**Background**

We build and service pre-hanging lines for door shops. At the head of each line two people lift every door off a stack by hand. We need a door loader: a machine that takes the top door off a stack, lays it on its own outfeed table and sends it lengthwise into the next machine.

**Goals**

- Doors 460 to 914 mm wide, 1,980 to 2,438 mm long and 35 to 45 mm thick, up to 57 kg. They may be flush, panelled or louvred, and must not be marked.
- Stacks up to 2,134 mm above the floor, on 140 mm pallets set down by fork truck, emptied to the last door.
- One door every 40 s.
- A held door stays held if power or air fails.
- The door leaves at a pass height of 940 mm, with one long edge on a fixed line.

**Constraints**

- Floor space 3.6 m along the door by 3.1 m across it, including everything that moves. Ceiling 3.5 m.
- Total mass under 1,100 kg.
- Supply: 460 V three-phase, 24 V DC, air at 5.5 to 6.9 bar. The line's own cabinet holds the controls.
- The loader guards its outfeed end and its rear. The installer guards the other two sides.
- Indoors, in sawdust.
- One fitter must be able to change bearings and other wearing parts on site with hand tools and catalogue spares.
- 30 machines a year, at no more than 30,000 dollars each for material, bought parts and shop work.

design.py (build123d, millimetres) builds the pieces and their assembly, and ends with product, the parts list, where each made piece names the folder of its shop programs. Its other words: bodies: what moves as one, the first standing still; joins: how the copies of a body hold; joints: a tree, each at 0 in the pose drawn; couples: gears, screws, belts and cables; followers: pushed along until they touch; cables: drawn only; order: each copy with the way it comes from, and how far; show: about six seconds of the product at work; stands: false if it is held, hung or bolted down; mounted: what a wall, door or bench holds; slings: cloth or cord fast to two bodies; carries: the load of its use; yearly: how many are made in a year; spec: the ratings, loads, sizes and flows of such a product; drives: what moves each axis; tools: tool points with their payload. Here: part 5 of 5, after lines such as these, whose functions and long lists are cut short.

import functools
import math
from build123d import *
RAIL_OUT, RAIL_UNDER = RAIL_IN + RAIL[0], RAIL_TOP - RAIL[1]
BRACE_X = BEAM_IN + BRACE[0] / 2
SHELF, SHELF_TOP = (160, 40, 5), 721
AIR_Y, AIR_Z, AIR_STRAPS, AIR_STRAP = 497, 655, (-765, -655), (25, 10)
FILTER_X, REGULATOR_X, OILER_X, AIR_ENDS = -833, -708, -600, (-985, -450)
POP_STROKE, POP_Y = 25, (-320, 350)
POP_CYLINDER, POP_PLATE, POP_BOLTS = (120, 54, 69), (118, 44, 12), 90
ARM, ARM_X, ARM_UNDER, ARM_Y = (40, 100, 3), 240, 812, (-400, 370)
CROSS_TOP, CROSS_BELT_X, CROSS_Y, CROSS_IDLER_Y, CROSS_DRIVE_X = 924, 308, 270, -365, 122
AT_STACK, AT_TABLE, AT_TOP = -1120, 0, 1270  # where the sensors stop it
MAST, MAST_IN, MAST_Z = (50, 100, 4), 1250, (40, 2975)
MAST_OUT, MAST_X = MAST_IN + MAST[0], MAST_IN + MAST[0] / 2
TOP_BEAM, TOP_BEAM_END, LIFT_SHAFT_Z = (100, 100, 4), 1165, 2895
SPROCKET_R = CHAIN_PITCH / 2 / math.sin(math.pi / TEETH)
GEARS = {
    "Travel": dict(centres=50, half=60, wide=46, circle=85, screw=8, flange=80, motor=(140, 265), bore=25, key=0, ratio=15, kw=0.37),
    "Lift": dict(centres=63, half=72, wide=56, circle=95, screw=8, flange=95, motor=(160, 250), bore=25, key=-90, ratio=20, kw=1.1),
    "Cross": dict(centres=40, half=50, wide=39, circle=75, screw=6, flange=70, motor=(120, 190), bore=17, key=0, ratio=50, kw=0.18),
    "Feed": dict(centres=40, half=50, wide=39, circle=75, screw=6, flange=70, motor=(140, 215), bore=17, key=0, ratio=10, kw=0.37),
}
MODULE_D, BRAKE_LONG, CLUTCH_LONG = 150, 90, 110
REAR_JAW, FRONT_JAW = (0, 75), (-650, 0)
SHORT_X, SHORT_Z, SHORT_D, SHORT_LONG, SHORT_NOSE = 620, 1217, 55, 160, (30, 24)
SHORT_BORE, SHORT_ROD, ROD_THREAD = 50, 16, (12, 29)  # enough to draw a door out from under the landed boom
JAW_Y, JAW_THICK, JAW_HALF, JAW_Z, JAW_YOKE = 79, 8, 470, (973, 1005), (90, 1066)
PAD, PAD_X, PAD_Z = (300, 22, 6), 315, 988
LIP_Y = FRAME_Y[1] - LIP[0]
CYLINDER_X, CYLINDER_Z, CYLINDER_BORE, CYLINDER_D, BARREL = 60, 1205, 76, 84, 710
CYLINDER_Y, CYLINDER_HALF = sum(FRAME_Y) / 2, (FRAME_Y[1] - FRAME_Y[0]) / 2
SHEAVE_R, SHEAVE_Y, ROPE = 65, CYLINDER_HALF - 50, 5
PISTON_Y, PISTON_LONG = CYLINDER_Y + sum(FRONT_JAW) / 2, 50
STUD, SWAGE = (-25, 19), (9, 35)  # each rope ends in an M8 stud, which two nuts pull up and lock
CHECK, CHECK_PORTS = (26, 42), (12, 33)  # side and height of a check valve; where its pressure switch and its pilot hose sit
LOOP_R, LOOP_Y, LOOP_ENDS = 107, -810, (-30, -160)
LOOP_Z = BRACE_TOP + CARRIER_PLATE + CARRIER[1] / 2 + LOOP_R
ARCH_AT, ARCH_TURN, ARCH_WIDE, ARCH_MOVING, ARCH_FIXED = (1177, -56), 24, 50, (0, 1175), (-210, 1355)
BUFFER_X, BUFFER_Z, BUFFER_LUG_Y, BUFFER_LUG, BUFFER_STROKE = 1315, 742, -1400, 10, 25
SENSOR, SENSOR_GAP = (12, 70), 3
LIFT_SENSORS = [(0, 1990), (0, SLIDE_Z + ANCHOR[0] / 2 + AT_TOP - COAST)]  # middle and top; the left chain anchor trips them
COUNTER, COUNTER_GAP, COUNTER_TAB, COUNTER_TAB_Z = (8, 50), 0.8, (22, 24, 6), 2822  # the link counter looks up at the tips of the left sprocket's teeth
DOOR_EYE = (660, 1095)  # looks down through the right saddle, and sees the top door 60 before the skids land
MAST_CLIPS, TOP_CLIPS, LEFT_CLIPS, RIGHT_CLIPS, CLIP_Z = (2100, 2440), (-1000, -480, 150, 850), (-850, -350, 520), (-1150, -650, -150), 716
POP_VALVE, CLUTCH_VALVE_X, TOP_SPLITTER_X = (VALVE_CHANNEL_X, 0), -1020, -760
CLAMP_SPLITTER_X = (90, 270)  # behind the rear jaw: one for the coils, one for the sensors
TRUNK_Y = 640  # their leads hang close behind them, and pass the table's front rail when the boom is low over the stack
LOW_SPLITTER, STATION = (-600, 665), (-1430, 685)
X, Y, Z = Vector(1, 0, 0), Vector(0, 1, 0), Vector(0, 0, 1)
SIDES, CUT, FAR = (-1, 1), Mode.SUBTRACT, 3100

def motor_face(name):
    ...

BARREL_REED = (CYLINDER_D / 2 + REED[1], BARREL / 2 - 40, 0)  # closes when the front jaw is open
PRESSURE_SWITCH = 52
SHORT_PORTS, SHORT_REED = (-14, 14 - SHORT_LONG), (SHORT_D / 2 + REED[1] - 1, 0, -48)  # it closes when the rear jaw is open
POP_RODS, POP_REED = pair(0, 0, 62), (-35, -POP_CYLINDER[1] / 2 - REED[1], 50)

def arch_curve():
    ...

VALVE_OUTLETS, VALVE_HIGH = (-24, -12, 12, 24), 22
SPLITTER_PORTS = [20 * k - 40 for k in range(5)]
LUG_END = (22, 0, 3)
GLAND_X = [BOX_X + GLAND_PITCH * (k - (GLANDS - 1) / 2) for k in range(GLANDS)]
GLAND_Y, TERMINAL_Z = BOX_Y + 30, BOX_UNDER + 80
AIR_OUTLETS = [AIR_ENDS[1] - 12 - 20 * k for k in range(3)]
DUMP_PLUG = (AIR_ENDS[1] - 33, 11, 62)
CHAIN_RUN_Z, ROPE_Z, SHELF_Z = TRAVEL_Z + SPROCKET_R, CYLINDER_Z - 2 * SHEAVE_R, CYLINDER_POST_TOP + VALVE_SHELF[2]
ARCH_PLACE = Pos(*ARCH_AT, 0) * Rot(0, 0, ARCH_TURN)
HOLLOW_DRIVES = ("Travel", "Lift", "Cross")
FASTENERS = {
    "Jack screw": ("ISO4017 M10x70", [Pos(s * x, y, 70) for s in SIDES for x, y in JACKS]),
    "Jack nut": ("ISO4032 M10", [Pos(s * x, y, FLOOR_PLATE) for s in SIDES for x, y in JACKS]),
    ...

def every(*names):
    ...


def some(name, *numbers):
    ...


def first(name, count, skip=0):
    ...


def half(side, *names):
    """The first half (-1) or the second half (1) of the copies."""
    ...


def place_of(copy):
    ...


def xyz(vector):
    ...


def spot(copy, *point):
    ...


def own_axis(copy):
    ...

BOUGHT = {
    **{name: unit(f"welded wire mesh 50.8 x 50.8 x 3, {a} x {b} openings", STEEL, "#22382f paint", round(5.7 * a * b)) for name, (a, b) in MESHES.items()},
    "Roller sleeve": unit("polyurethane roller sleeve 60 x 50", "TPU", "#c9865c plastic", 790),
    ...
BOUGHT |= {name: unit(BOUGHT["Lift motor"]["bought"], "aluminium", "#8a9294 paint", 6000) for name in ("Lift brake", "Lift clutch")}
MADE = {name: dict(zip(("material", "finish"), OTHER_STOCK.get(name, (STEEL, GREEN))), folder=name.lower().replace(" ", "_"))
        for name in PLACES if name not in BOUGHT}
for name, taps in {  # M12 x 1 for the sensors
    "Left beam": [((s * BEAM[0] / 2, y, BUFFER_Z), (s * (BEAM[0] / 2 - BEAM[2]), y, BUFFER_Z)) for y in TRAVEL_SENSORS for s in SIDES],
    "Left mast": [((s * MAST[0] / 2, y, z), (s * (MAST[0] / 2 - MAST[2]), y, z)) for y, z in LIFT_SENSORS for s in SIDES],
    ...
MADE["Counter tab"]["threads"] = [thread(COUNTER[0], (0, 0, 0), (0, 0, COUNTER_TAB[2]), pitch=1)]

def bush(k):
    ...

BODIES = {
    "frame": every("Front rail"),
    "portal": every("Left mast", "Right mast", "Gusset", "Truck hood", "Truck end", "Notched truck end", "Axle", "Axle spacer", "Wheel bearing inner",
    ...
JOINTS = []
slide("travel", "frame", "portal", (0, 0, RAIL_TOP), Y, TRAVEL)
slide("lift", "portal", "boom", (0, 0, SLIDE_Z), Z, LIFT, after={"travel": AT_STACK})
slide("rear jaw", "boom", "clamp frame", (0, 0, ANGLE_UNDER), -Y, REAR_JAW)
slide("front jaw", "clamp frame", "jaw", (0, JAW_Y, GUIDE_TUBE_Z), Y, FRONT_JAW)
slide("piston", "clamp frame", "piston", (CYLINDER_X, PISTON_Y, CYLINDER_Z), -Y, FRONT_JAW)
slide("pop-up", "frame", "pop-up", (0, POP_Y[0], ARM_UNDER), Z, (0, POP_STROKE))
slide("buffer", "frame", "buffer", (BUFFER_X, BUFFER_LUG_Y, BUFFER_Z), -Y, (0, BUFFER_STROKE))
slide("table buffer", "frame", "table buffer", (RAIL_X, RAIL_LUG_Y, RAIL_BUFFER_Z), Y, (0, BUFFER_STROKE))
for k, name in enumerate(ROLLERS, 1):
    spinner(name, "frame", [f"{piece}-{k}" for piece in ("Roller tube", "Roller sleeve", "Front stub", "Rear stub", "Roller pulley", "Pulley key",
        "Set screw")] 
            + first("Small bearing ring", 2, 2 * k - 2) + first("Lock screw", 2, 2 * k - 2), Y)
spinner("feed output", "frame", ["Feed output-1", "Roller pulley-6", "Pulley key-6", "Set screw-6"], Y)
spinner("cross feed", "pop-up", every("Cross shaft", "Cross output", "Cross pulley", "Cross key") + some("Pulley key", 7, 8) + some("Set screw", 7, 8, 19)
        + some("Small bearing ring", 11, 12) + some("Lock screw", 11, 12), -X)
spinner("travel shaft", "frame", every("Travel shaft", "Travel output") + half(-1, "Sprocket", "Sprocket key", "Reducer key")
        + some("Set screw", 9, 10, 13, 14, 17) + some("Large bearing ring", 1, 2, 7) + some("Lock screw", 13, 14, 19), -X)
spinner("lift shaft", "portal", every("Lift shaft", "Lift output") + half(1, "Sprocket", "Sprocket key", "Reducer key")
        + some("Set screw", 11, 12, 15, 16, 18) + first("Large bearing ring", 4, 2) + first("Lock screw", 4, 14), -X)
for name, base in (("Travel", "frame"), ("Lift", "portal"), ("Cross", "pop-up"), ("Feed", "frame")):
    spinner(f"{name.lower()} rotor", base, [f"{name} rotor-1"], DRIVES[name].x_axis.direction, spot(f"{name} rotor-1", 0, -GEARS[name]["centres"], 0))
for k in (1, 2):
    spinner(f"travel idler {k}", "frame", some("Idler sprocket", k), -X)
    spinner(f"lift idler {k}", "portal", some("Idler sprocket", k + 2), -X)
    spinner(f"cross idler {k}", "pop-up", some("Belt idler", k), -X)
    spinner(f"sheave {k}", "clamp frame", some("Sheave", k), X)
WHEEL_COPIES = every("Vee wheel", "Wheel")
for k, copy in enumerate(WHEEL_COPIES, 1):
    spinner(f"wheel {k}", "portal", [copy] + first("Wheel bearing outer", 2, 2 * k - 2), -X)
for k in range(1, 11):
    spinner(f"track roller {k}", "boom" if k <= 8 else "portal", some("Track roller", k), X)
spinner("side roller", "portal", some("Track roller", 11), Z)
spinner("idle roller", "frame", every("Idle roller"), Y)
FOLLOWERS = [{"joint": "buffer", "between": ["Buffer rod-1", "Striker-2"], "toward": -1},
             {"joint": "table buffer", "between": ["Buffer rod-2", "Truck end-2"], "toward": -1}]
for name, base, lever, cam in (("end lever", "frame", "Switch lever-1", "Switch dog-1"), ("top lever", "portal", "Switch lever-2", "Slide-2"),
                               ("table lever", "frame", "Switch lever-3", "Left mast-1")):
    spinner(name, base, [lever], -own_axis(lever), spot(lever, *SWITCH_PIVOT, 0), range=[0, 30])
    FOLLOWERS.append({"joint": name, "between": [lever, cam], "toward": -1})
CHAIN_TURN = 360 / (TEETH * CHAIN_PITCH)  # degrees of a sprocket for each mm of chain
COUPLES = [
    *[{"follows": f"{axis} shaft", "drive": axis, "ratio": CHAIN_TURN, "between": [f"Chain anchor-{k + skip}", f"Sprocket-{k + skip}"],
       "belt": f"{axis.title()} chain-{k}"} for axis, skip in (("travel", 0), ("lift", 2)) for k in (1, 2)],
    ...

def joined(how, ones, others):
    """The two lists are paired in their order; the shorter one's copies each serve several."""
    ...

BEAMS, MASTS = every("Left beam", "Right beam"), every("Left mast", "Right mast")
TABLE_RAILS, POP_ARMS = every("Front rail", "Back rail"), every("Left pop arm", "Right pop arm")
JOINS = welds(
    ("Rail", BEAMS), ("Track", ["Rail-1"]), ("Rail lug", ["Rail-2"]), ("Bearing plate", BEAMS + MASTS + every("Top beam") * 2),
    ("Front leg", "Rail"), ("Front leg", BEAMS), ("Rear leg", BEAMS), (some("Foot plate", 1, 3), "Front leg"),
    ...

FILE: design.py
JOINS += joined("glue", every("Roller sleeve"), every("Roller tube")) + joined("glue", every("Jaw pad"), every("Jaw plate", "Rear lip")) + joined("glue",
    every("Stop pad"), every("Lift stop"))
JOINS += joined("press", every("Wheel bearing outer"), WHEEL_COPIES)
JOINS += joined("press", every("Bush shell"), every("Travel torque arm", "Torque arm", "Cross torque arm"))


# ---- Order of assembly
def put(what, way=Z, travel=400):
    return [{"put": every(what) if isinstance(what, str) else what, "from": xyz(way), "travel": travel}]


def fit(what, travel=None, back=1):
    """Copies that go in along their own axes; screws come from as far as they are long."""
    what, ways = every(what) if isinstance(what, str) else what, {}
    iso = FASTENERS.get(what[0].rpartition("-")[0], ("",))[0]
    travel = travel or (float(iso.partition("x")[2] or 0) + 25 if iso else 60)
    for copy in what:
        ways.setdefault(tuple(xyz(own_axis(copy) * back)), []).append(copy)
    return [step for way, members in ways.items() for step in put(members, way, travel)]


def with_ring(outer, ring, numbers, travel=60, back=1):
    return [step for k in numbers for step in put([f"{outer}-{k}", f"{ring}-{k}"], own_axis(f"{outer}-{k}") * back, travel)]


def group(name, steps, way=Z, travel=400, path=None):
    return [{"group": name, "steps": steps}, {"put": [f"@{name}"], **({"path": path} if path else {"from": xyz(way), "travel": travel})}]


def led(what, *moves):
    """Copies that come in by several straight moves, given from its place outward."""
    return [{"put": what, "path": [xyz(move) for move in moves]}]


def threaded(*names):
    return [{"put": [copy], "in_place": "threaded"} for copy in every(*names)]


def outward(name, travel=200):
    return [step for s in SIDES for step in put(half(s, name), X * s, travel)]


def gear_parts(name):
    return every(*[f"{name} {part}" for part in ("reducer", "output", "motor", "rotor") + ("brake", "clutch") * (name == "Lift")])


def drive_steps(name, arm, screws):
    """A gearmotor with its torque arm."""
    k = HOLLOW_DRIVES.index(name) + 1
    face = own_axis(f"{name} reducer-1")
    return put(gear_parts(name)) + group(arm, put(arm) + put(bush(k), face, 60), face, 100) + fit(screws)


def earth_steps(k, *moves):
    return led(some("Earth lug", k), *moves) + led(some("Earth screw", k), *moves)


def table_steps():
    return (put("Sole plate") + put("Table leg") + put("End tube") + put("Stretcher", Z, 600) + put("Front rail", -Y) + put("Back rail", Y)
            + put("Cylinder shelf") + put("Valve channel", -Z, 250)
            + put("Shaft hanger", -Z, 200) + put("Feed drive plate", -Y, 100) + put("Air strap", Y) + outward("Tie tube") + fit(some("Tie plate", 1, 2))
            + put(some("Torque lug", 1), -Y, 100) + put(every("Upper guide rod", "Lower guide rod"), -Y))


def cross_bearing_steps(k):
    return (fit(first("Cross bearing screw", 2, 2 * k - 2), 70) + with_ring("Small bearing", "Small bearing ring", [10 + k], 80)
            + fit(first("Small bearing nut", 2, 18 + 2 * k)))


def pop_up_steps():
    return (put("Pop tube") + put(POP_ARMS[:1], -X) + put(POP_ARMS[1:], X) + fit(half(1, "Boss")) + put(some("Torque lug", 2)) + earth_steps(4, Z * -150)
            + cross_bearing_steps(2) + group("cross drive", drive_steps("Cross", "Cross torque arm", first("Small reducer screw", 4))) + fit(some("Torque bolt", 3))
            + group("cross shaft", put("Cross shaft") + fit("Cross key"), -X, 700) + cross_bearing_steps(1)
            + fit(some("Lock screw", 11, 12)) + fit(some("Pulley key", 7, 8)) + fit("Cross pulley") + fit(some("Set screw", 7, 8)) + fit(some("Set screw", 19), 80)
            + outward("Belt bed") + fit("Bed screw", 62) + fit(half(1, "Short spacer")) + with_ring("Belt idler", "Belt idler ring", (1, 2))
            + fit("Belt idler bolt")
            + threaded("Cross belt"))


def roller_steps(k):
    return (put(some("Roller tube", k)) + fit(some("Front stub", k)) + fit(some("Rear stub", k)) + put(some("Roller sleeve", k), -Y, 900)
            + fit(some("Pulley key", k))
            + fit(some("Roller pulley", k), 100) + fit(some("Set screw", k)) + with_ring("Small bearing", "Small bearing ring", (2 * k - 1, 2 * k), back=-1)
            + fit(first("Lock screw", 2, 2 * k - 2)))


def side_steps(s):
    steps = put(half(s, "Foot plate")) + put(half(s, "Front leg", "Rear leg")) + put([BEAMS[s > 0]]) + put(half(s, "Rail")) + put(half(s, "Side brace"), X * s)
    steps += fit(some("Idler bush", 1 + (s > 0)), 80) + fit(some("Bearing plate", 1 + (s > 0)))
    return steps + (put("Buffer lug", -X) + put("Rail lug") + put("Carrier seat", Z, 100) + put(["Tie plate-5"], -Y) if s > 0 else put("Track"))


def wheel_steps(k):
    inner, outer = 2 * k - 1, 2 * k
    return (put([WHEEL_COPIES[k - 1]]) + with_ring("Wheel bearing outer", "Wheel bearing inner", [inner], back=-1)
            + with_ring("Wheel bearing outer", "Wheel bearing inner", [outer]) + fit(some("Axle", k), 100)
            + fit(some("Axle spacer", inner), back=-1) + fit(some("Axle spacer", outer)))


def stop_steps(k):
    return group(f"lift stop {k}", put(some("Lift stop", k)) + fit(some("Stop pad", k)), own_axis(f"Lift stop-{k}"), 100) + fit(some("Stop screw", k), 90)


def idler_bolts(which):
    return fit(half(which, "Idler bolt")) + fit(half(which, "Idler washer")) + fit(half(which, "Idler nut"))


def mast_steps(s):
    k = 1 + (s > 0)
    steps = put([MASTS[s > 0]]) + put(half(s, "Gusset", "Striker") + some("Boss", k) + some("Bearing plate", 2 + k), X * s)
    steps += fit(some("Idler bush", 2 + k), 80) + fit(half(s, "Mast sleeve"), 130)
    steps += (put(every("Loop bracket", "Switch plate"), X) + put(every("Arch bracket", "Switch dog"), -X)
              + with_ring("Track roller", "Track roller ring", [11]) + fit("Side roller bolt") if s > 0
              else put("Torque block", -X) + put("Counter tab", X))
    return steps + stop_steps(k) + fit(some("Chain anchor", k)) + fit(half(s, "Travel anchor screw"), 90)


def truck_steps(s):
    """The wheels stand on the rail, the mast comes up to their axles from inside, and the hood closes the truck."""
    steps = [step for k in ((3, 4) if s > 0 else (1, 2)) for step in group(f"wheel {k}", wheel_steps(k))]
    hood = put(half(s, "Truck hood")) + put("Truck end" if s > 0 else "Notched truck end", X * s)
    return (steps + group(f"mast {s + 2}", mast_steps(s), path=[[-85 * s, 0, 0], [0, 0, 1200]]) + group(f"hood {s + 2}", hood, Z, 200)
            + fit(half(s, "Axle bolt")))


def slide_steps():
    """With the boom between the masts."""
    steps = put(half(1, "Chain anchor"), -Z, 260) + fit("Anchor washer") + fit("Lift anchor screw")
    for name in ("Pad shim", "Wear pad"):
        steps += put(some(name, 1, 3), -Z, 120) + put(some(name, 2, 4), Z, 120)
    return steps + fit("Wear pad screw")


def top_beam_steps():
    return (put("Top beam") + fit(some("Bearing plate", 5, 6), 200) + put(some("Cheek plate", 1, 3), -Y) + put(some("Cheek plate", 2, 4), Y)
            + with_ring("Large bearing", "Large bearing ring", (5, 6), 200) + fit(first("Shaft bearing screw", 4, 8), 160))


def rope_steps(t):
    k = 1 + (t > 0)
    return (group(f"rope end {k}", put(some("Rope stud", k)) + fit(some("Rope nut", k), 60, -1), Y * t, 40)
            + led(some("Rope nut", k + 2), Y * -12 * t, Z * -150))


def clamp_steps():
    jaw = (put("Jaw sleeve") + put("Jaw plate", -Z) + put("Jaw gusset", -Y) + put("Rope clevis", X) + fit("Jaw liner", back=-1) + fit("Liner screw")
           + fit(half(-1, "Jaw pad"))
           + group("guide tube", put("Guide tube") + put("Jaw stop") + fit("Tube plug", back=-1), Y, 1200))
    return (put("Side bar") + put("Front bar", -Y) + put("Rear jaw", Y) + put("Rear lip", -Z) + outward("Frame post") + put("Cylinder post")
            + put("Valve shelf") + fit(half(1, "Jaw pad"))
            + group("jaw", jaw) + fit("Plug screw"))


def boom_steps():
    steps = (put("Boom tube") + outward("Slide") + put("Skid", -Z) + put("Saddle") + put("Cylinder bracket") + put("Carrier tab", -X)
             + put("Skid strip", -Z) + fit("Strip screw") + fit("Door eye", 90) + fit(some("Sensor nut", 8), 80)
             + fit("Slide roller bolt") + fit("Long spacer", 100) + with_ring("Track roller", "Track roller ring", range(1, 9)) + fit("Slide roller nut")
             + with_ring("Short cylinder", "Short rod", (1, 2), 200, -1) + fit("Nose nut", 160) + group("clamp frame", clamp_steps(), -Z))
    for s in SIDES:
        steps += group(f"angle {s + 2}", put(half(s, "Guide angle")) + put(half(s, "Rod lug")), path=[[0, 30, 0], [-80 * s, 0, 0], [0, 0, 300]])
    return (steps + fit("Angle bolt") + fit("Rod nut") + outward("Slide block") + fit("Block washer", 120) + fit("Block screw")
            + put(every("Cable cylinder", "Piston", "Sheave")) + fit("Head bolt")
            + rope_steps(-1) + rope_steps(1) + fit("Check valve") + fit("Pressure switch") + fit("Jaw valve") + fit(half(1, "Valve screw"))
            + fit(half(1, "Splitter")) + fit(first("Splitter screw", 4, 4)))


def screen_steps():
    return (put("Screen foot") + put("Screen post") + put("Screen rail", Y) + put("Screen hanger", Y) + put("Screen bar", Y)
            + put(some("Low screen rail", 2), -Z) + put("Low screen stile", -Z) + put(some("Low screen rail", 1), -Z)
            + put(every("Screen mesh", "Low mesh"), -Y, 100) + fit(half(-1, "Sign plate")))


def guard_steps():
    return (put("Guard foot") + put("Guard post") + put(every("Short guard rail", "Long guard rail"), X) + put("Guard stub", X)
            + put("Return rail", Y)
            + put(every("Front mesh", "Upper mesh", "Lower mesh"), -X, 100) + fit("Return mesh") + put("Wing rail") + put("Wing post", -X)
            + put("Floor bar", -X) + put("Guard strut", -X) + put("Strut cap", -X, 100) + put("Wing strap", -Y, 100) + fit("Wing mesh") + fit("Strut mesh")
            + put("Idle roller lug", X) + fit(half(1, "Sign plate"))
            + put(every("Idle roller", "Idle axle"), X) + fit("Idle roller bolt"))


ORDER = (
    # Table and pop-up
    group("table", table_steps()) + earth_steps(3, Y * -100) + fit("Jack nut") + fit("Jack screw") + fit(some("Valve", 1)) + fit(first("Valve screw", 2))
    + with_ring("Pop cylinder", "Pop plate", (1, 2), 200) + fit("Pop cylinder screw") + group("pop-up", pop_up_steps()) + fit("Pop plate screw", 70)
    # Travel drive
    + group("travel drive", drive_steps("Travel", "Travel torque arm", first("Large reducer screw", 4)), -Z, 300) + fit(some("Torque bolt", 1))
    + with_ring("Large bearing", "Large bearing ring", [7]) + fit("Hanger screw") + fit("Large bearing nut")
    + group("travel shaft", put("Travel shaft") + fit(some("Reducer key", 1)), X, 2900) + led(some("Lock screw", 19), Z * -80, Y * -1000)
    + fit(half(-1, "Sprocket key")) + fit(half(-1, "Sprocket"), 200, -1) + fit(some("Set screw", 9, 10, 13, 14)) + fit(some("Set screw", 17), 80)
    # Feed drive, rollers and fence
    + put(gear_parts("Feed"), Y) + fit(first("Small reducer screw", 4, 4)) + fit(some("Pulley key", 6)) + fit(some("Roller pulley", 6), 100, -1)
    + fit(some("Set screw", 6))
    + put("Roller bracket") + fit("Bracket screw") + [step for k in range(1, 6) for step in group(f"roller {k}", roller_steps(k))]
    + fit("Roller bearing screw") + fit(first("Small bearing nut", 20), 10)
    + [step for s in SIDES for step in group(f"fence {s + 2}", put(half(s, "Door fence")) + put(half(s, "Fence post"), -Y), Y)]
    + fit("Fence bolt") + threaded("Roller belt", "Feed belt")
    # Side frames
    + [step for s in SIDES for step in group(f"side frame {s + 2}", side_steps(s), X * s)]
    + group("rear tube", put("Rear tube") + fit(some("Tie plate", 3, 4)), Y) + fit("Tie screw", 80)
    + with_ring("Large bearing", "Large bearing ring", (1, 2)) + fit(first("Shaft bearing screw", 4)) + fit(some("Lock screw", 13, 14))
    + with_ring("Idler sprocket", "Idler ring", (1, 2), back=-1) + idler_bolts(-1) + with_ring("Buffer", "Buffer rod", [2], 100)
    # Masts, boom and top beam
    + truck_steps(-1) + truck_steps(1) + fit(half(-1, "Short spacer")) + with_ring("Track roller", "Track roller ring", (9, 10)) + fit("Hold-down bolt")
    + group("boom", boom_steps(), Z, 2100) + slide_steps() + stop_steps(3) + stop_steps(4)
    + group("top beam", top_beam_steps()) + fit("Cheek bolt") + fit("Cheek nut")
    # Lift drive and chains
    + put(half(1, "Sprocket")) + group("lift shaft", put("Lift shaft") + fit(some("Sprocket key", 3)), -X, 2900) + put(some("Sprocket key", 4), X, 200)
    + led(some("Set screw", 11, 12) + some("Lock screw", 17, 18), Z * -70, Y * -300) + fit(some("Set screw", 15, 16), 120)
    + with_ring("Large bearing", "Large bearing ring", (3, 4), 200) + fit(first("Shaft bearing screw", 4, 4)) + fit(some("Lock screw", 15, 16))
    + fit(some("Reducer key", 2)) + group("lift drive", drive_steps("Lift", "Torque arm", first("Large reducer screw", 4, 4)), -X)
    + fit(some("Torque bolt", 2), 160) + fit(some("Set screw", 18), 100)
    + led(every("Link counter"), Z * -45, X * 100, Y * -300) + led(every("Counter nut"), Z * -40, X * 100, Y * -300)
    + with_ring("Idler sprocket", "Idler ring", (3, 4), back=-1) + idler_bolts(1)
    + threaded("Travel chain", "Lift chain")  # laid round their sprockets with the idlers slack, and pinned to the anchors
    # Carriers, switches, air and boxes
    + threaded("Travel carrier", "Lift carrier")  # they are unrolled into place
    + fit("Carrier washer", 8) + fit("Carrier screw") + led(["Buffer-1", "Buffer rod-1"], Y * 40, X * -150, Y * -800) + fit("Buffer nut")
    + with_ring("Lever switch", "Switch lever", (1, 2)) + led(["Lever switch-3", "Switch lever-3"], X * 60, Y * 130, Z * 700) + fit("Switch screw")
    + fit("Sensor", 90) + fit("Fence eye", 90) + fit(first("Sensor nut", 7), 80)
    + fit(some("Valve", 2)) + fit(first("Valve screw", 2, 2))
    + fit(half(-1, "Splitter")) + put(every("Stop station", "Stop button"), -X) + fit(some("Splitter screw", 1, 2, 3, 4, 9, 10))
    + put("Air set", Y, 120) + fit("Air set screw")
    + put(every("Terminal box", "Terminal strip"), Y) + fit("Box screw", 140) + put("Box lid", Y) + fit("Lid screw")
    + earth_steps(1, Z * -40, Y * 400) + earth_steps(2, Z * -40, X * 400) + fit("Cable clip") + fit("Clip screw")
    # Stack guides and guards
    + put("Stack guide", -Y) + fit("Guide washer") + fit("Guide screw")
    + group("guard", guard_steps(), Z, 1000) + fit("Wing washer") + fit("Wing bolt") + group("screen", screen_steps(), Y, 600) + fit("Screen screw", 70)
)


# ---- Cables and hoses. A route is a list of corners, (body, point) or (body, point, radius); the corners are rounded.
def cable(d, finish, route):
    bodies, points = [corner[0] for corner in route], [Vector(*corner[1]) for corner in route]
    ways = [(b - a).normalized() for a, b in zip(points, points[1:])]
    room = [(b - a).length / (1.02 if k in (0, len(ways) - 1) else 2.02) for k, (a, b) in enumerate(zip(points, points[1:]))]
    through = [[bodies[0], xyz(points[0]), xyz(ways[0])]]
    for k in range(1, len(route) - 1):
        radius = route[k][2] if len(route[k]) > 2 else 6 * d
        half_turn = math.radians(ways[k - 1].get_angle(ways[k])) / 2
        lead = min(radius * math.tan(half_turn), room[k - 1], room[k])
        through.append([bodies[k], xyz(points[k] - ways[k - 1] * lead), xyz(ways[k - 1])])
        if half_turn > 0.6 and lead > 60:  # the middle of a wide bend
            middle = points[k] + (ways[k] - ways[k - 1]).normalized() * lead * math.tan(half_turn / 2)
            through.append([bodies[k], xyz(middle), xyz((ways[k] + ways[k - 1]).normalized())])
        through += [[bodies[k], xyz(points[k] + ways[k] * lead), xyz(ways[k])]] * (lead > 1)
    return {"d": d, "finish": finish, "through": through + [[bodies[-1], xyz(points[-1]), xyz(ways[-1])]]}


def along(body, *points, radius=None):
    return [(body, point) + ((radius,) if radius else ()) for point in points]


def port(body, copy, point, way, lead=45):
    """The last two corners of a route that ends square on a plug or a fitting."""
    return along(body, spot(copy, *(Vector(*point) + way * lead)), spot(copy, *point))


def from_box(k, z, y):
    return along("frame", (GLAND_X[k], GLAND_Y, TERMINAL_Z), (GLAND_X[k], GLAND_Y, z), (GLAND_X[k], y, z))


def from_air_set(k, z, y):
    return along("frame", (AIR_OUTLETS[k], AIR_Y + 36, AIR_Z), (AIR_OUTLETS[k], y, AIR_Z), (AIR_OUTLETS[k], y, z))


def motor_port(body, name):
    return port(body, f"{name} motor-1", (motor_face(name) + 133, -GEARS[name]["centres"], -GEARS[name]["motor"][0] / 2 - 17), X, 70)


def valve_plug(body, copy, coil=1):
    return port(body, copy, (53 * coil, 0, 48), Z, 30)


def valve_inlet(body, copy, side):
    return port(body, copy, (14 * side, -52, VALVE_HIGH / 2), X * side, 60)


def valve_outlet(body, copy, outlet, lead=45):
    return port(body, copy, (VALVE_OUTLETS[outlet], 33, VALVE_HIGH / 2), Y, lead)[::-1]


def splitter_port(body, k, number, lead=40):
    return port(body, f"Splitter-{k}", (SPLITTER_PORTS[number], -34, 12), -Y, lead)


def sensor_tail(body, k, lead=30):
    return port(body, f"Sensor-{k}", (0, 0, SENSOR[1]), Z, lead)[::-1]


def in_loop(lane, z, y, out=0):
    """From behind the table into the travel carrier, and round its bend; out is the way to its outer layer."""
    x, r = BRACE_X + lane, LOOP_R + out
    return along("frame", (1250 + lane, y, z), (1250 + lane, 400, z), (x, 230, LOOP_Z - r)) + along("frame", (x, LOOP_Y - r, LOOP_Z - r),
        (x, LOOP_Y - r, LOOP_Z + r), radius=r)


def in_arch(lane, along_it, z):
    return (ARCH_PLACE * Pos(lane, along_it, z)).position


def riser_y(lane):
    return round(in_arch(0, *ARCH_FIXED).Y) - 22 - lane


def through_loop(lane, z, y):
    """Through the travel carrier, and back under its upper run toward the inner side of the right gusset."""
    x = BRACE_X + lane
    return in_loop(lane, z, y) + along("portal", (x, -85, LOOP_Z + LOOP_R), (x, -85, LOOP_Z), (x, riser_y(lane), LOOP_Z))


def over_arch(loop_lane, lane):
    """Up through the lift carrier, along the boom and over to the valves."""
    leg, curve = in_arch(lane, ARCH_FIXED[0], 1000), arch_curve()
    bows = [in_arch(lane, p.X, p.Y) for p in [curve @ (k / 26) for k in range(2, 25)]]
    return (along("portal", (leg.X, riser_y(loop_lane), LOOP_Z), (leg.X, riser_y(loop_lane), 700), leg) + along("portal", *bows, radius=400)
            + along("boom", in_arch(lane, ARCH_MOVING[0], 1138), radius=36)
            + along("boom", (1120, lane, 1110), (1000, lane, 1090), (660, lane, 1290), (470, 60 + lane, 1190), radius=150)
            + along("clamp frame", (390, 260 + lane, 1290), (310, 480 + lane, 1530), radius=150))


def round_the_head(lane):
    """Through the upper clip on the right mast, and round the cheek plate to the back of the top beam."""
    return along("portal", (MAST_FACE, lane, 2730), (MAST_OUT + 26 - lane, BACK_FACE, 2830), (MAST_OUT + 26 - lane, BACK_FACE, LIFT_SHAFT_Z - lane))


def up_the_mast(loop_lane, lane):
    """Round the gusset's edge and up the outside of the right mast."""
    y = riser_y(loop_lane)
    return (along("portal", (1270, y, LOOP_Z), (1270, y, 1000), (1270, y - 55, 1380), (MAST_OUT + 24, y + 20, 1640), (MAST_OUT + 18, lane, 1950),
                  (MAST_FACE, lane, 2050))
            + round_the_head(lane))


def coil(radius, y, turns):
    """Spare length, hung in turns beside the left rear leg."""
    corner = radius / math.cos(math.pi / 6)
    return along("frame", *[(-1075 - corner * math.sin(math.tau * (k + 0.5) / 6), y - 2 * k, 165 - corner * math.cos(math.tau * (k + 0.5) / 6))
                            for k in range(6 * turns + 1)], radius=radius)


def clamp_trunk(k):
    """Down behind the valves, and up into a splitter's plug."""
    x = CLAMP_SPLITTER_X[k - 3]
    return (along("clamp frame", (x + 20, TRUNK_Y, 1400), radius=150) + along("clamp frame", (x + 20, TRUNK_Y, 1100), (x, 620, 979))
            + port("clamp frame", f"Splitter-{k}", (0, 36, 12), Y, 30))


def along_rear_tube(k, z):
    return from_box(k, 490, 660) + along("frame", (GLAND_X[k], 660, z))


def rope(t):
    turn_y = CYLINDER_Y + t * (SHEAVE_Y + SHEAVE_R)
    return cable(ROPE, "steel", [("piston", (CYLINDER_X, PISTON_Y + t * PISTON_LONG / 2, CYLINDER_Z)),
                                 ("clamp frame", (CYLINDER_X, turn_y, CYLINDER_Z), SHEAVE_R),
                                 ("clamp frame", (CYLINDER_X, turn_y, ROPE_Z), SHEAVE_R),
                                 ("jaw", spot(f"Rope stud-{1 + (t > 0)}", 0, 0, STUD[1] + SWAGE[1]))])


# Supply rails, all from the line's cabinet through the two sockets of the terminal box:
#   460 V three-phase, fused at 10 A, behind two contactors, which the stop button drops through a two-channel safety relay.
#   Safe 24 V DC, fused at 2 A, behind that relay's own contacts: the dump valve, and the output card of every valve coil.
#   24 V DC, fused at 2 A and always on, for sensors and switches only.
#   Earth: a core to each motor, and a 6 mm2 lead to a screw of its own, on bare metal, on the frame and on the portal.
#   A short lead of the same size bonds the pop-up to the table.
#   Air at 5.5 to 6.9 bar through the air set. Its dump valve, 0.2 A on a lead of its own, vents every valve's supply when the safe rail drops.
# So a stop, whatever the PLC does, cuts all four motors, sets both brakes, vents the pop-up and the rear jaw, and halts the front jaw where it is.
# Travel motor 1.0 A: an inverter, and 7 x 1.5 mm2. Its spring-set brake, 0.1 A, is fed behind the contactors through the inverter's brake relay.
# Cross motor 0.6 A and feed motor 1.0 A: an inverter each, and 4 x 1.5 mm2 from the terminal box.
# Lift motor 2.2 A: an inverter with a brake resistor, and 4 x 1.5 mm2 through the travel carrier. The boom lands at 40 mm/s: on the stack
#   it slows when the door eye sees the top door, over the table by the link count from the middle sensor.
# Lift clutch and spring-set brake: air from the valve on the top beam, 0.13 A through the top splitter. Its coil is on the safe rail, in series
#   with the lift inverter's brake relay, which closes only while the motor has torque. With no air, no current or a tripped drive the brake holds.
#   The clutch only pulls upward, so it runs free once the skids have landed; the link counter, 3 pulses a second at creep, then falls silent.
# Middle sensor, top sensor and link counter: PLC inputs through the top splitter and the travel carrier.
# Four travel sensors: PLC inputs through the splitter on the left beam. Fence eye and the pop-up's two switches: PLC inputs on leads of their own.
# Top, end and table switch are reached only on an overrun. Each opens its drive's enable and brake by wire, past the PLC: the top switch on two
#   cores of its own in the top splitter's lead, the others on leads of their own.
# Stop station: two channels to the safety relay and three PLC inputs, on a cable of its own.
# Pop-up valve: an output of the safe card, 0.13 A. Jaw valves: two coils and two such outputs each, through the first splitter on the rear jaw.
# The check valves in the cable cylinder's ports keep the grip if current, air or a hose fails; their buttons let the trapped air out by hand.
# Two pressure switches, the jaws' three reed switches and the door eye: PLC inputs through the splitters on the rear jaw and the lift carrier.
#   The boom rises only with a door in sight, over 4.5 bar on the closing side and the other side empty; it comes down empty only with both jaws open.
# The stack's side and the left side are open; whoever installs the line guards them and wires that to the safety relay.
BLACK, GREY, BEIGE, EARTH = "black rubber", "#77767a plastic", "#9c8f70 plastic", "#8fae2a plastic"
BACK_FACE, FRONT_FACE, MAST_FACE, BEAM_FACE = MAST[1] / 2 + 13, -90, MAST_OUT + 13, RAIL_OUT + 4.5
POP, CLUTCH, (REAR_VALVE, FRONT_VALVE) = "Valve-1", "Valve-2", every("Jaw valve")
CABLES = [
    rope(-1), rope(1),
    cable(11, BLACK, from_box(10, 470, 620) + along("frame", (1063, 620, 470), (1063, 620, 610)) + motor_port("frame", "Travel")[1:]),
    cable(9, BLACK, from_box(8, 440, 576) + along("frame", (527, 576, 440)) + motor_port("frame", "Feed")),
    cable(9, BLACK, from_box(7, 455, 640) + along("frame", (CROSS_DRIVE_X + 77, 640, 455), (CROSS_DRIVE_X + 77, -3, 455)) + motor_port("pop-up", "Cross")),
    cable(10, BLACK, from_box(17, 400, 600) + through_loop(20.5, 400, 600) + up_the_mast(20.5, -5)
          + along("portal", (-1100, BACK_FACE, LIFT_SHAFT_Z + 5), (-1250, 115, LIFT_SHAFT_Z), (-1570, 115, LIFT_SHAFT_Z), (-1570, -498, 2958))
          + motor_port("portal", "Lift")),
    cable(8, GREY, from_box(16, 412, 612) + through_loop(11, 412, 612) + up_the_mast(11, 5)
          + along("portal", (-560, BACK_FACE, LIFT_SHAFT_Z - 5), (-680, 96, LIFT_SHAFT_Z - 5)) + port("portal", "Splitter-2", (0, 36, 12), Y, 60)),
    cable(8, BEIGE, from_air_set(1, 424, 625) + through_loop(2.5, 424, 625) + up_the_mast(2.5, 15)
          + along("portal", (-760, BACK_FACE, LIFT_SHAFT_Z - 15), (-860, 90, LIFT_SHAFT_Z - 15)) + valve_inlet("portal", CLUTCH, -1)),
    cable(10, BEIGE, from_air_set(0, 388, 650) + through_loop(-20.5, 388, 650) + over_arch(-20.5, 0) + along("clamp frame", (250, 627, 1420))
          + valve_inlet("clamp frame", FRONT_VALVE, -1)),
    cable(6, GREY, from_box(15, 436, 625) + through_loop(-12, 436, 625) + over_arch(-12, -13) + clamp_trunk(3)),
    cable(6, GREY, from_box(14, 446, 635) + through_loop(-5.5, 446, 635) + over_arch(-5.5, 13) + clamp_trunk(4)),
    *[cable(5, BLACK, valve_plug("clamp frame", copy, coil)[::-1]
            + along("clamp frame", *[(place_of(copy).position.X - 53 * coil, 648, z) for z in (1349, 1200)]) + splitter_port("clamp frame", 3, k))
      for k, (copy, coil) in enumerate([(copy, coil) for copy in every("Jaw valve") for coil in (1, -1)], 1)],
    cable(5, BLACK, port("clamp frame", "Pressure switch-2", (0, 0, PRESSURE_SWITCH), Z)[::-1] + splitter_port("clamp frame", 4, 0)),
    cable(5, BLACK, port("clamp frame", "Pressure switch-1", (0, 0, PRESSURE_SWITCH), Z)[::-1] + along("clamp frame", (122, -250, 1165), (122, 380, 1165))
          + splitter_port("clamp frame", 4, 1)),
    cable(4, BLACK, port("clamp frame", "Cable cylinder-1", BARREL_REED, X, 20)[::-1] + along("clamp frame", (170, 300, 1160)) + splitter_port("clamp frame", 4, 2)),
    *[cable(4, BLACK, port("boom", f"Short cylinder-{1 + (s > 0)}", SHORT_REED, X, 25)[::-1] + along("clamp frame", (330 * s, 400, 1240), (x, 560, 1150))
            + splitter_port("clamp frame", k, number)) for s, x, k, number in ((-1, -90, 3, 0), (1, 300, 4, 3))],
    cable(5, BLACK, port("boom", "Door eye-1", (0, 0, SENSOR[1]), Z, 40)[::-1] + along("clamp frame", (DOOR_EYE[0], 420, 1205))
          + splitter_port("clamp frame", 4, 4)),
    cable(5, EARTH, from_box(13, 376, 665) + in_loop(-21, 376, 665, 8) + along("portal", (BRACE_X - 21, -135, LOOP_Z + LOOP_R + 8))
          + port("portal", "Earth lug-2", LUG_END, X, 20)),
    cable(5, EARTH, from_box(11, 486, 700) + along("frame", (620, 700, 486)) + port("frame", "Earth lug-1", LUG_END, X, 60)),
    cable(5, EARTH, port("frame", "Earth lug-3", LUG_END, X, 30)[::-1] + along("frame", (ARM_X, 440, 745)) + port("pop-up", "Earth lug-4", LUG_END, X, 45)),
    cable(8, BEIGE, [valve_inlet("clamp frame", FRONT_VALVE, 1)[1], valve_inlet("clamp frame", REAR_VALVE, -1)[1]]),
    *[cable(8, BEIGE, valve_outlet("clamp frame", FRONT_VALVE, outlet) + along("clamp frame", (x, 440, 1250))
            + port("clamp frame", f"Check valve-{k}", (0, 0, CHECK[1] + 12), Z)) for k, outlet, x in ((2, 0, 210), (1, 3, 228))],
    *[cable(4, BEIGE, valve_outlet("clamp frame", FRONT_VALVE, outlet, 25) + along("clamp frame", *via)  # each check is piloted by the other port's supply
            + port("clamp frame", f"Check valve-{k}", (0, -CHECK[0] / 2 - 12, CHECK_PORTS[1]), -Y))
      for k, outlet, via in ((1, 1, [(143, 330, 1240), (143, 200, 1205)]), (2, 2, [(130, 450, 1235)]))],
    *[cable(6, BEIGE, valve_outlet("clamp frame", REAR_VALVE, outlet) + along("clamp frame", (250 * s, 330 + 4 * outlet, 1290), radius=300)
            + port("boom", f"Short cylinder-{1 + (s > 0)}", (SHORT_D / 2 + 12, 0, z), X, 28))
      for s, z, outlet in ((1, SHORT_PORTS[0], 0), (-1, SHORT_PORTS[0], 1), (1, SHORT_PORTS[1], 2), (-1, SHORT_PORTS[1], 3))],
    *[cable(6, BEIGE, valve_outlet("portal", CLUTCH, outlet, 90 + 20 * outlet) + along("portal", (-1250, -x, 3100))
            + port("portal", "Lift motor-1", (x, -GEARS["Lift"]["centres"] - MODULE_D / 2 - 14, 0), -Y, 53))
      for outlet, x in ((0, motor_face("Lift") - CLUTCH_LONG / 2), (1, GEARS["Lift"]["flange"] + BRAKE_LONG / 2))],
    cable(5, BLACK, valve_plug("portal", CLUTCH)[::-1] + along("portal", (-900, FRONT_FACE, 3020)) + splitter_port("portal", 2, 0, 56)),
    *[cable(5, BLACK, sensor_tail("portal", 4 + k, 50 - 7 * k)
            + along("portal", (-1370 + 7 * k, -66, LIFT_SENSORS[k - 1][1] + 10), (-1370 + 7 * k, -66, 2822 - 7 * k),
            (TOP_SPLITTER_X + SPLITTER_PORTS[k], FRONT_FACE, 2822 - 7 * k)) + splitter_port("portal", 2, k, 56)) for k in (1, 2)],
    cable(4, BLACK, port("portal", "Link counter-1", (0, 0, COUNTER[1]), Z, 22)[::-1]
          + along("portal", (-1150, 0, 2785), (TOP_SPLITTER_X + SPLITTER_PORTS[3], FRONT_FACE, 2785)) + splitter_port("portal", 2, 3, 56)),
    cable(6, BLACK, port("portal", "Lever switch-2", (0, -52, 15), -Y, 170)[::-1] + along("portal", (MAST_FACE, -14, 2360)) + round_the_head(-14)
          + along("portal", (-560, BACK_FACE, LIFT_SHAFT_Z + 14), (-620, BACK_FACE, 2975), (-650, FRONT_FACE, 2975)) + splitter_port("portal", 2, 4, 56)),
    *[cable(5, BLACK, sensor_tail("frame", k, 22 + 7 * (k in (1, 4)))
            + along("frame", (-1420 - 7 * (k in (1, 4)), LOW_SPLITTER[0] + 30 * (5 - 2 * k) + 50 * (1 if k < 3 else -1), BUFFER_Z))
            + splitter_port("frame", 1, 5 - k)) for k in (1, 2, 3, 4)],
    cable(7, BLACK, from_box(4, 420, 720) + along("frame", (200, 720, 10), (-1200, 650, 10), radius=300)
          + along("frame", (-BEAM_FACE, 640, 200), (-BEAM_FACE, 640, CLIP_Z), (-BEAM_FACE, -1240, CLIP_Z), (-1400, -1240, 591))
          + port("frame", "Stop station-1", (0, -49, 20), -Y)),
    cable(8, BLACK, from_box(5, 400, 680) + along("frame", (200, 680, 25), (-700, 560, 25), (-880, 370, 25), radius=300) + coil(140, 370, 3)
          + along("frame", (-1200, 380, 540), (-1392, 380, 570)) + port("frame", "Splitter-1", (0, 36, 12), Y, 59)),
    cable(12, BEIGE, along("frame", (300, 880, 6), (-500, 620, 30), (-880, 315, 50), radius=300) + coil(115, 315, 2)
          + along("frame", (-1180, AIR_Y, AIR_Z), radius=100) + along("frame", (AIR_ENDS[0], AIR_Y, AIR_Z))),
    cable(6, BLACK, from_box(12, 495, 670) + along("frame", (1430, 670, 495), (1430, 670, CLIP_Z), (BEAM_FACE, 560, CLIP_Z), (BEAM_FACE, -1410, CLIP_Z),
        (BEAM_FACE, -1410, 578), (1312, -1410, 578), (1312, -1425, 530))
          + port("frame", "Lever switch-1", (0, -52, 15), -Y)),
    cable(6, BLACK, along_rear_tube(3, 704) + along("frame", (-1200, 660, 704), (-1290, 660, 685), (-1290, 260, 685), (-1290, 200, 712))
          + port("frame", "Lever switch-3", (0, -52, 15), -Y, 26)),
    cable(6, BLACK, along_rear_tube(2, 717) + port("frame", "Air set-1", DUMP_PLUG, Y, 152)),
    *[cable(4, BLACK, along_rear_tube(k - 1, z) + along("frame", (x, 660, z), (x, y, z), (x, y, SHELF_TOP + POP_REED[2]))
            + port("frame", f"Pop cylinder-{k}", POP_REED, -Y, abs(y - POP_Y[k - 1]) + POP_REED[1])) for k, x, y, z in ((1, 95, -260, 686), (2, -90, 290, 694))],
    cable(5, BLACK, from_box(9, 500, 640) + port("frame", "Fence eye-1", (0, 0, SENSOR[1]), Z, 88)),
    cable(5, BLACK, from_box(6, 470, 660) + along("frame", (-350, 660, 470), (-350, -53, 470), (-350, -53, 766)) + port("frame", POP, (53, -11, 39), -Y)[1:]),
    cable(8, BEIGE, from_air_set(2, 560, 600) + along("frame", (-400, 200, 560), (-400, 200, 738), (-252, 200, 738)) + valve_inlet("frame", POP, -1)[1:]),
    *[cable(6, BEIGE, valve_outlet("frame", POP, outlet, 30) + along("frame", (-108, -VALVE_OUTLETS[outlet], 780), (-50, -VALVE_OUTLETS[outlet], 780))
            + port("frame", f"Pop cylinder-{k}", (0, -POP_CYLINDER[1] / 2 - 12, z), -Y, 60))
      for outlet, k, z in ((0, 2, 14), (1, 1, 14), (2, 2, POP_CYLINDER[2] - 14), (3, 1, POP_CYLINDER[2] - 14))],
]

# ---- Drives, from each motor's torque at 1750 rpm, its worm and the wheel that it turns; the cylinders work at 5.5 bar and stall at 6.9.
PAYLOAD, BAR, TOP_BAR = 57, 5.5, 6.9


def geared(name, efficiency, radius=None):
    g = GEARS[name]
    torque, degrees = 9550 * g["kw"] / 1750 * g["ratio"] * efficiency, 1750 * 6 / g["ratio"]
    rated, speed = (torque * 1000 / radius, degrees / CHAIN_TURN) if radius else (torque, degrees)
    return {"by": [f"{name} motor-1", f"{name} rotor-1"], "rated": round(rated), "peak": round(1.5 * rated), "speed": round(speed)}


def pneumatic(by, area, speed):
    return {"by": by, "rated": round(0.09 * BAR * area), "peak": round(0.09 * TOP_BAR * area), "speed": speed}  # a tenth is lost in the seals


BELT_SLIP = 9  # N m that the rollers' belts carry
SET_DOWN, STACK_TOP, DOOR_WIDE = -19, 250, 915
GRIP = LIP_Y - JAW_Y - 2 * PAD[2] - DOOR_WIDE

product = {
    "name": "Door loader",
    "yearly": 30,
    "pieces": MADE | BOUGHT,
    "bodies": BODIES,
    "joins": JOINS,
    "joints": JOINTS,
    "couples": COUPLES,
    "followers": FOLLOWERS,
    "drives": [
        {"joint": "travel", **geared("Travel", 0.8, SPROCKET_R), "brake": True},
        {"joint": "lift", **geared("Lift", 0.75, SPROCKET_R), "brake": True},
        {"joint": "rear jaw", **pneumatic(["Short cylinder-1", "Short rod-1"], 2 * math.pi / 4 * (SHORT_BORE ** 2 - SHORT_ROD ** 2), 150)},  # both cylinders pull
        {"joint": "front jaw", **pneumatic(["Cable cylinder-1", "Piston-1"], math.pi / 4 * (CYLINDER_BORE ** 2 - ROPE ** 2), 200)},
        {"joint": "pop-up", **pneumatic(["Pop cylinder-1", "Pop plate-1"], 2 * math.pi / 4 * 40 ** 2, 50)},  # both cylinders lift
        {"joint": "cross feed", **geared("Cross", 0.6)},
        {"joint": "roller feed", **geared("Feed", 0.8), "rated": BELT_SLIP, "peak": BELT_SLIP},
    ],
    "tools": [{"on": "Jaw plate-1", "at": [0, (JAW_Y + LIP_Y) / 2, PAD_Z], "payload_kg": PAYLOAD}],
    "slings": [["Travel carrier-1", "frame", "portal"], ["Lift carrier-1", "portal", "boom"]],  # link carriers, which roll and never pull taut
    "cables": CABLES,
    "order": ORDER,
    "show": [
        {"move": {"lift": AT_TOP, "front jaw": FRONT_JAW[0]}, "seconds": 0.8},
        {"move": {"travel": AT_STACK}, "seconds": 0.8},
        {"move": {"lift": STACK_TOP}, "seconds": 0.7},
        {"move": {"rear jaw": REAR_JAW[1], "front jaw": GRIP}, "seconds": 0.5},
        {"move": {"lift": AT_TOP}, "seconds": 0.7},
        {"move": {"travel": AT_TABLE}, "seconds": 0.8},
        {"move": {"lift": SET_DOWN}, "seconds": 0.8},
        {"move": {"rear jaw": 0, "front jaw": FRONT_JAW[0]}, "seconds": 0.4},
        {"move": {"lift": AT_TOP, "pop-up": POP_STROKE}, "seconds": 0.8},
        {"move": {"travel": AT_STACK, "cross feed": 90}, "seconds": 0.8},  # the right mast leaves the door's way out
        {"move": {"pop-up": 0}, "seconds": 0.2},
        {"move": {"roller feed": 1080}, "seconds": 1, "steady": True},
    ],
    "carries": [{"on": every("Jaw pad"), "newtons": round(9.81 * PAYLOAD)}],
    "stands": False,
    "mounted": every("Sole plate", "Foot plate", "Guard foot"),  # by 12 mm anchors in the floor
    "spec": {"grams": 920000, "volts": 460, "watts": 2020},
}
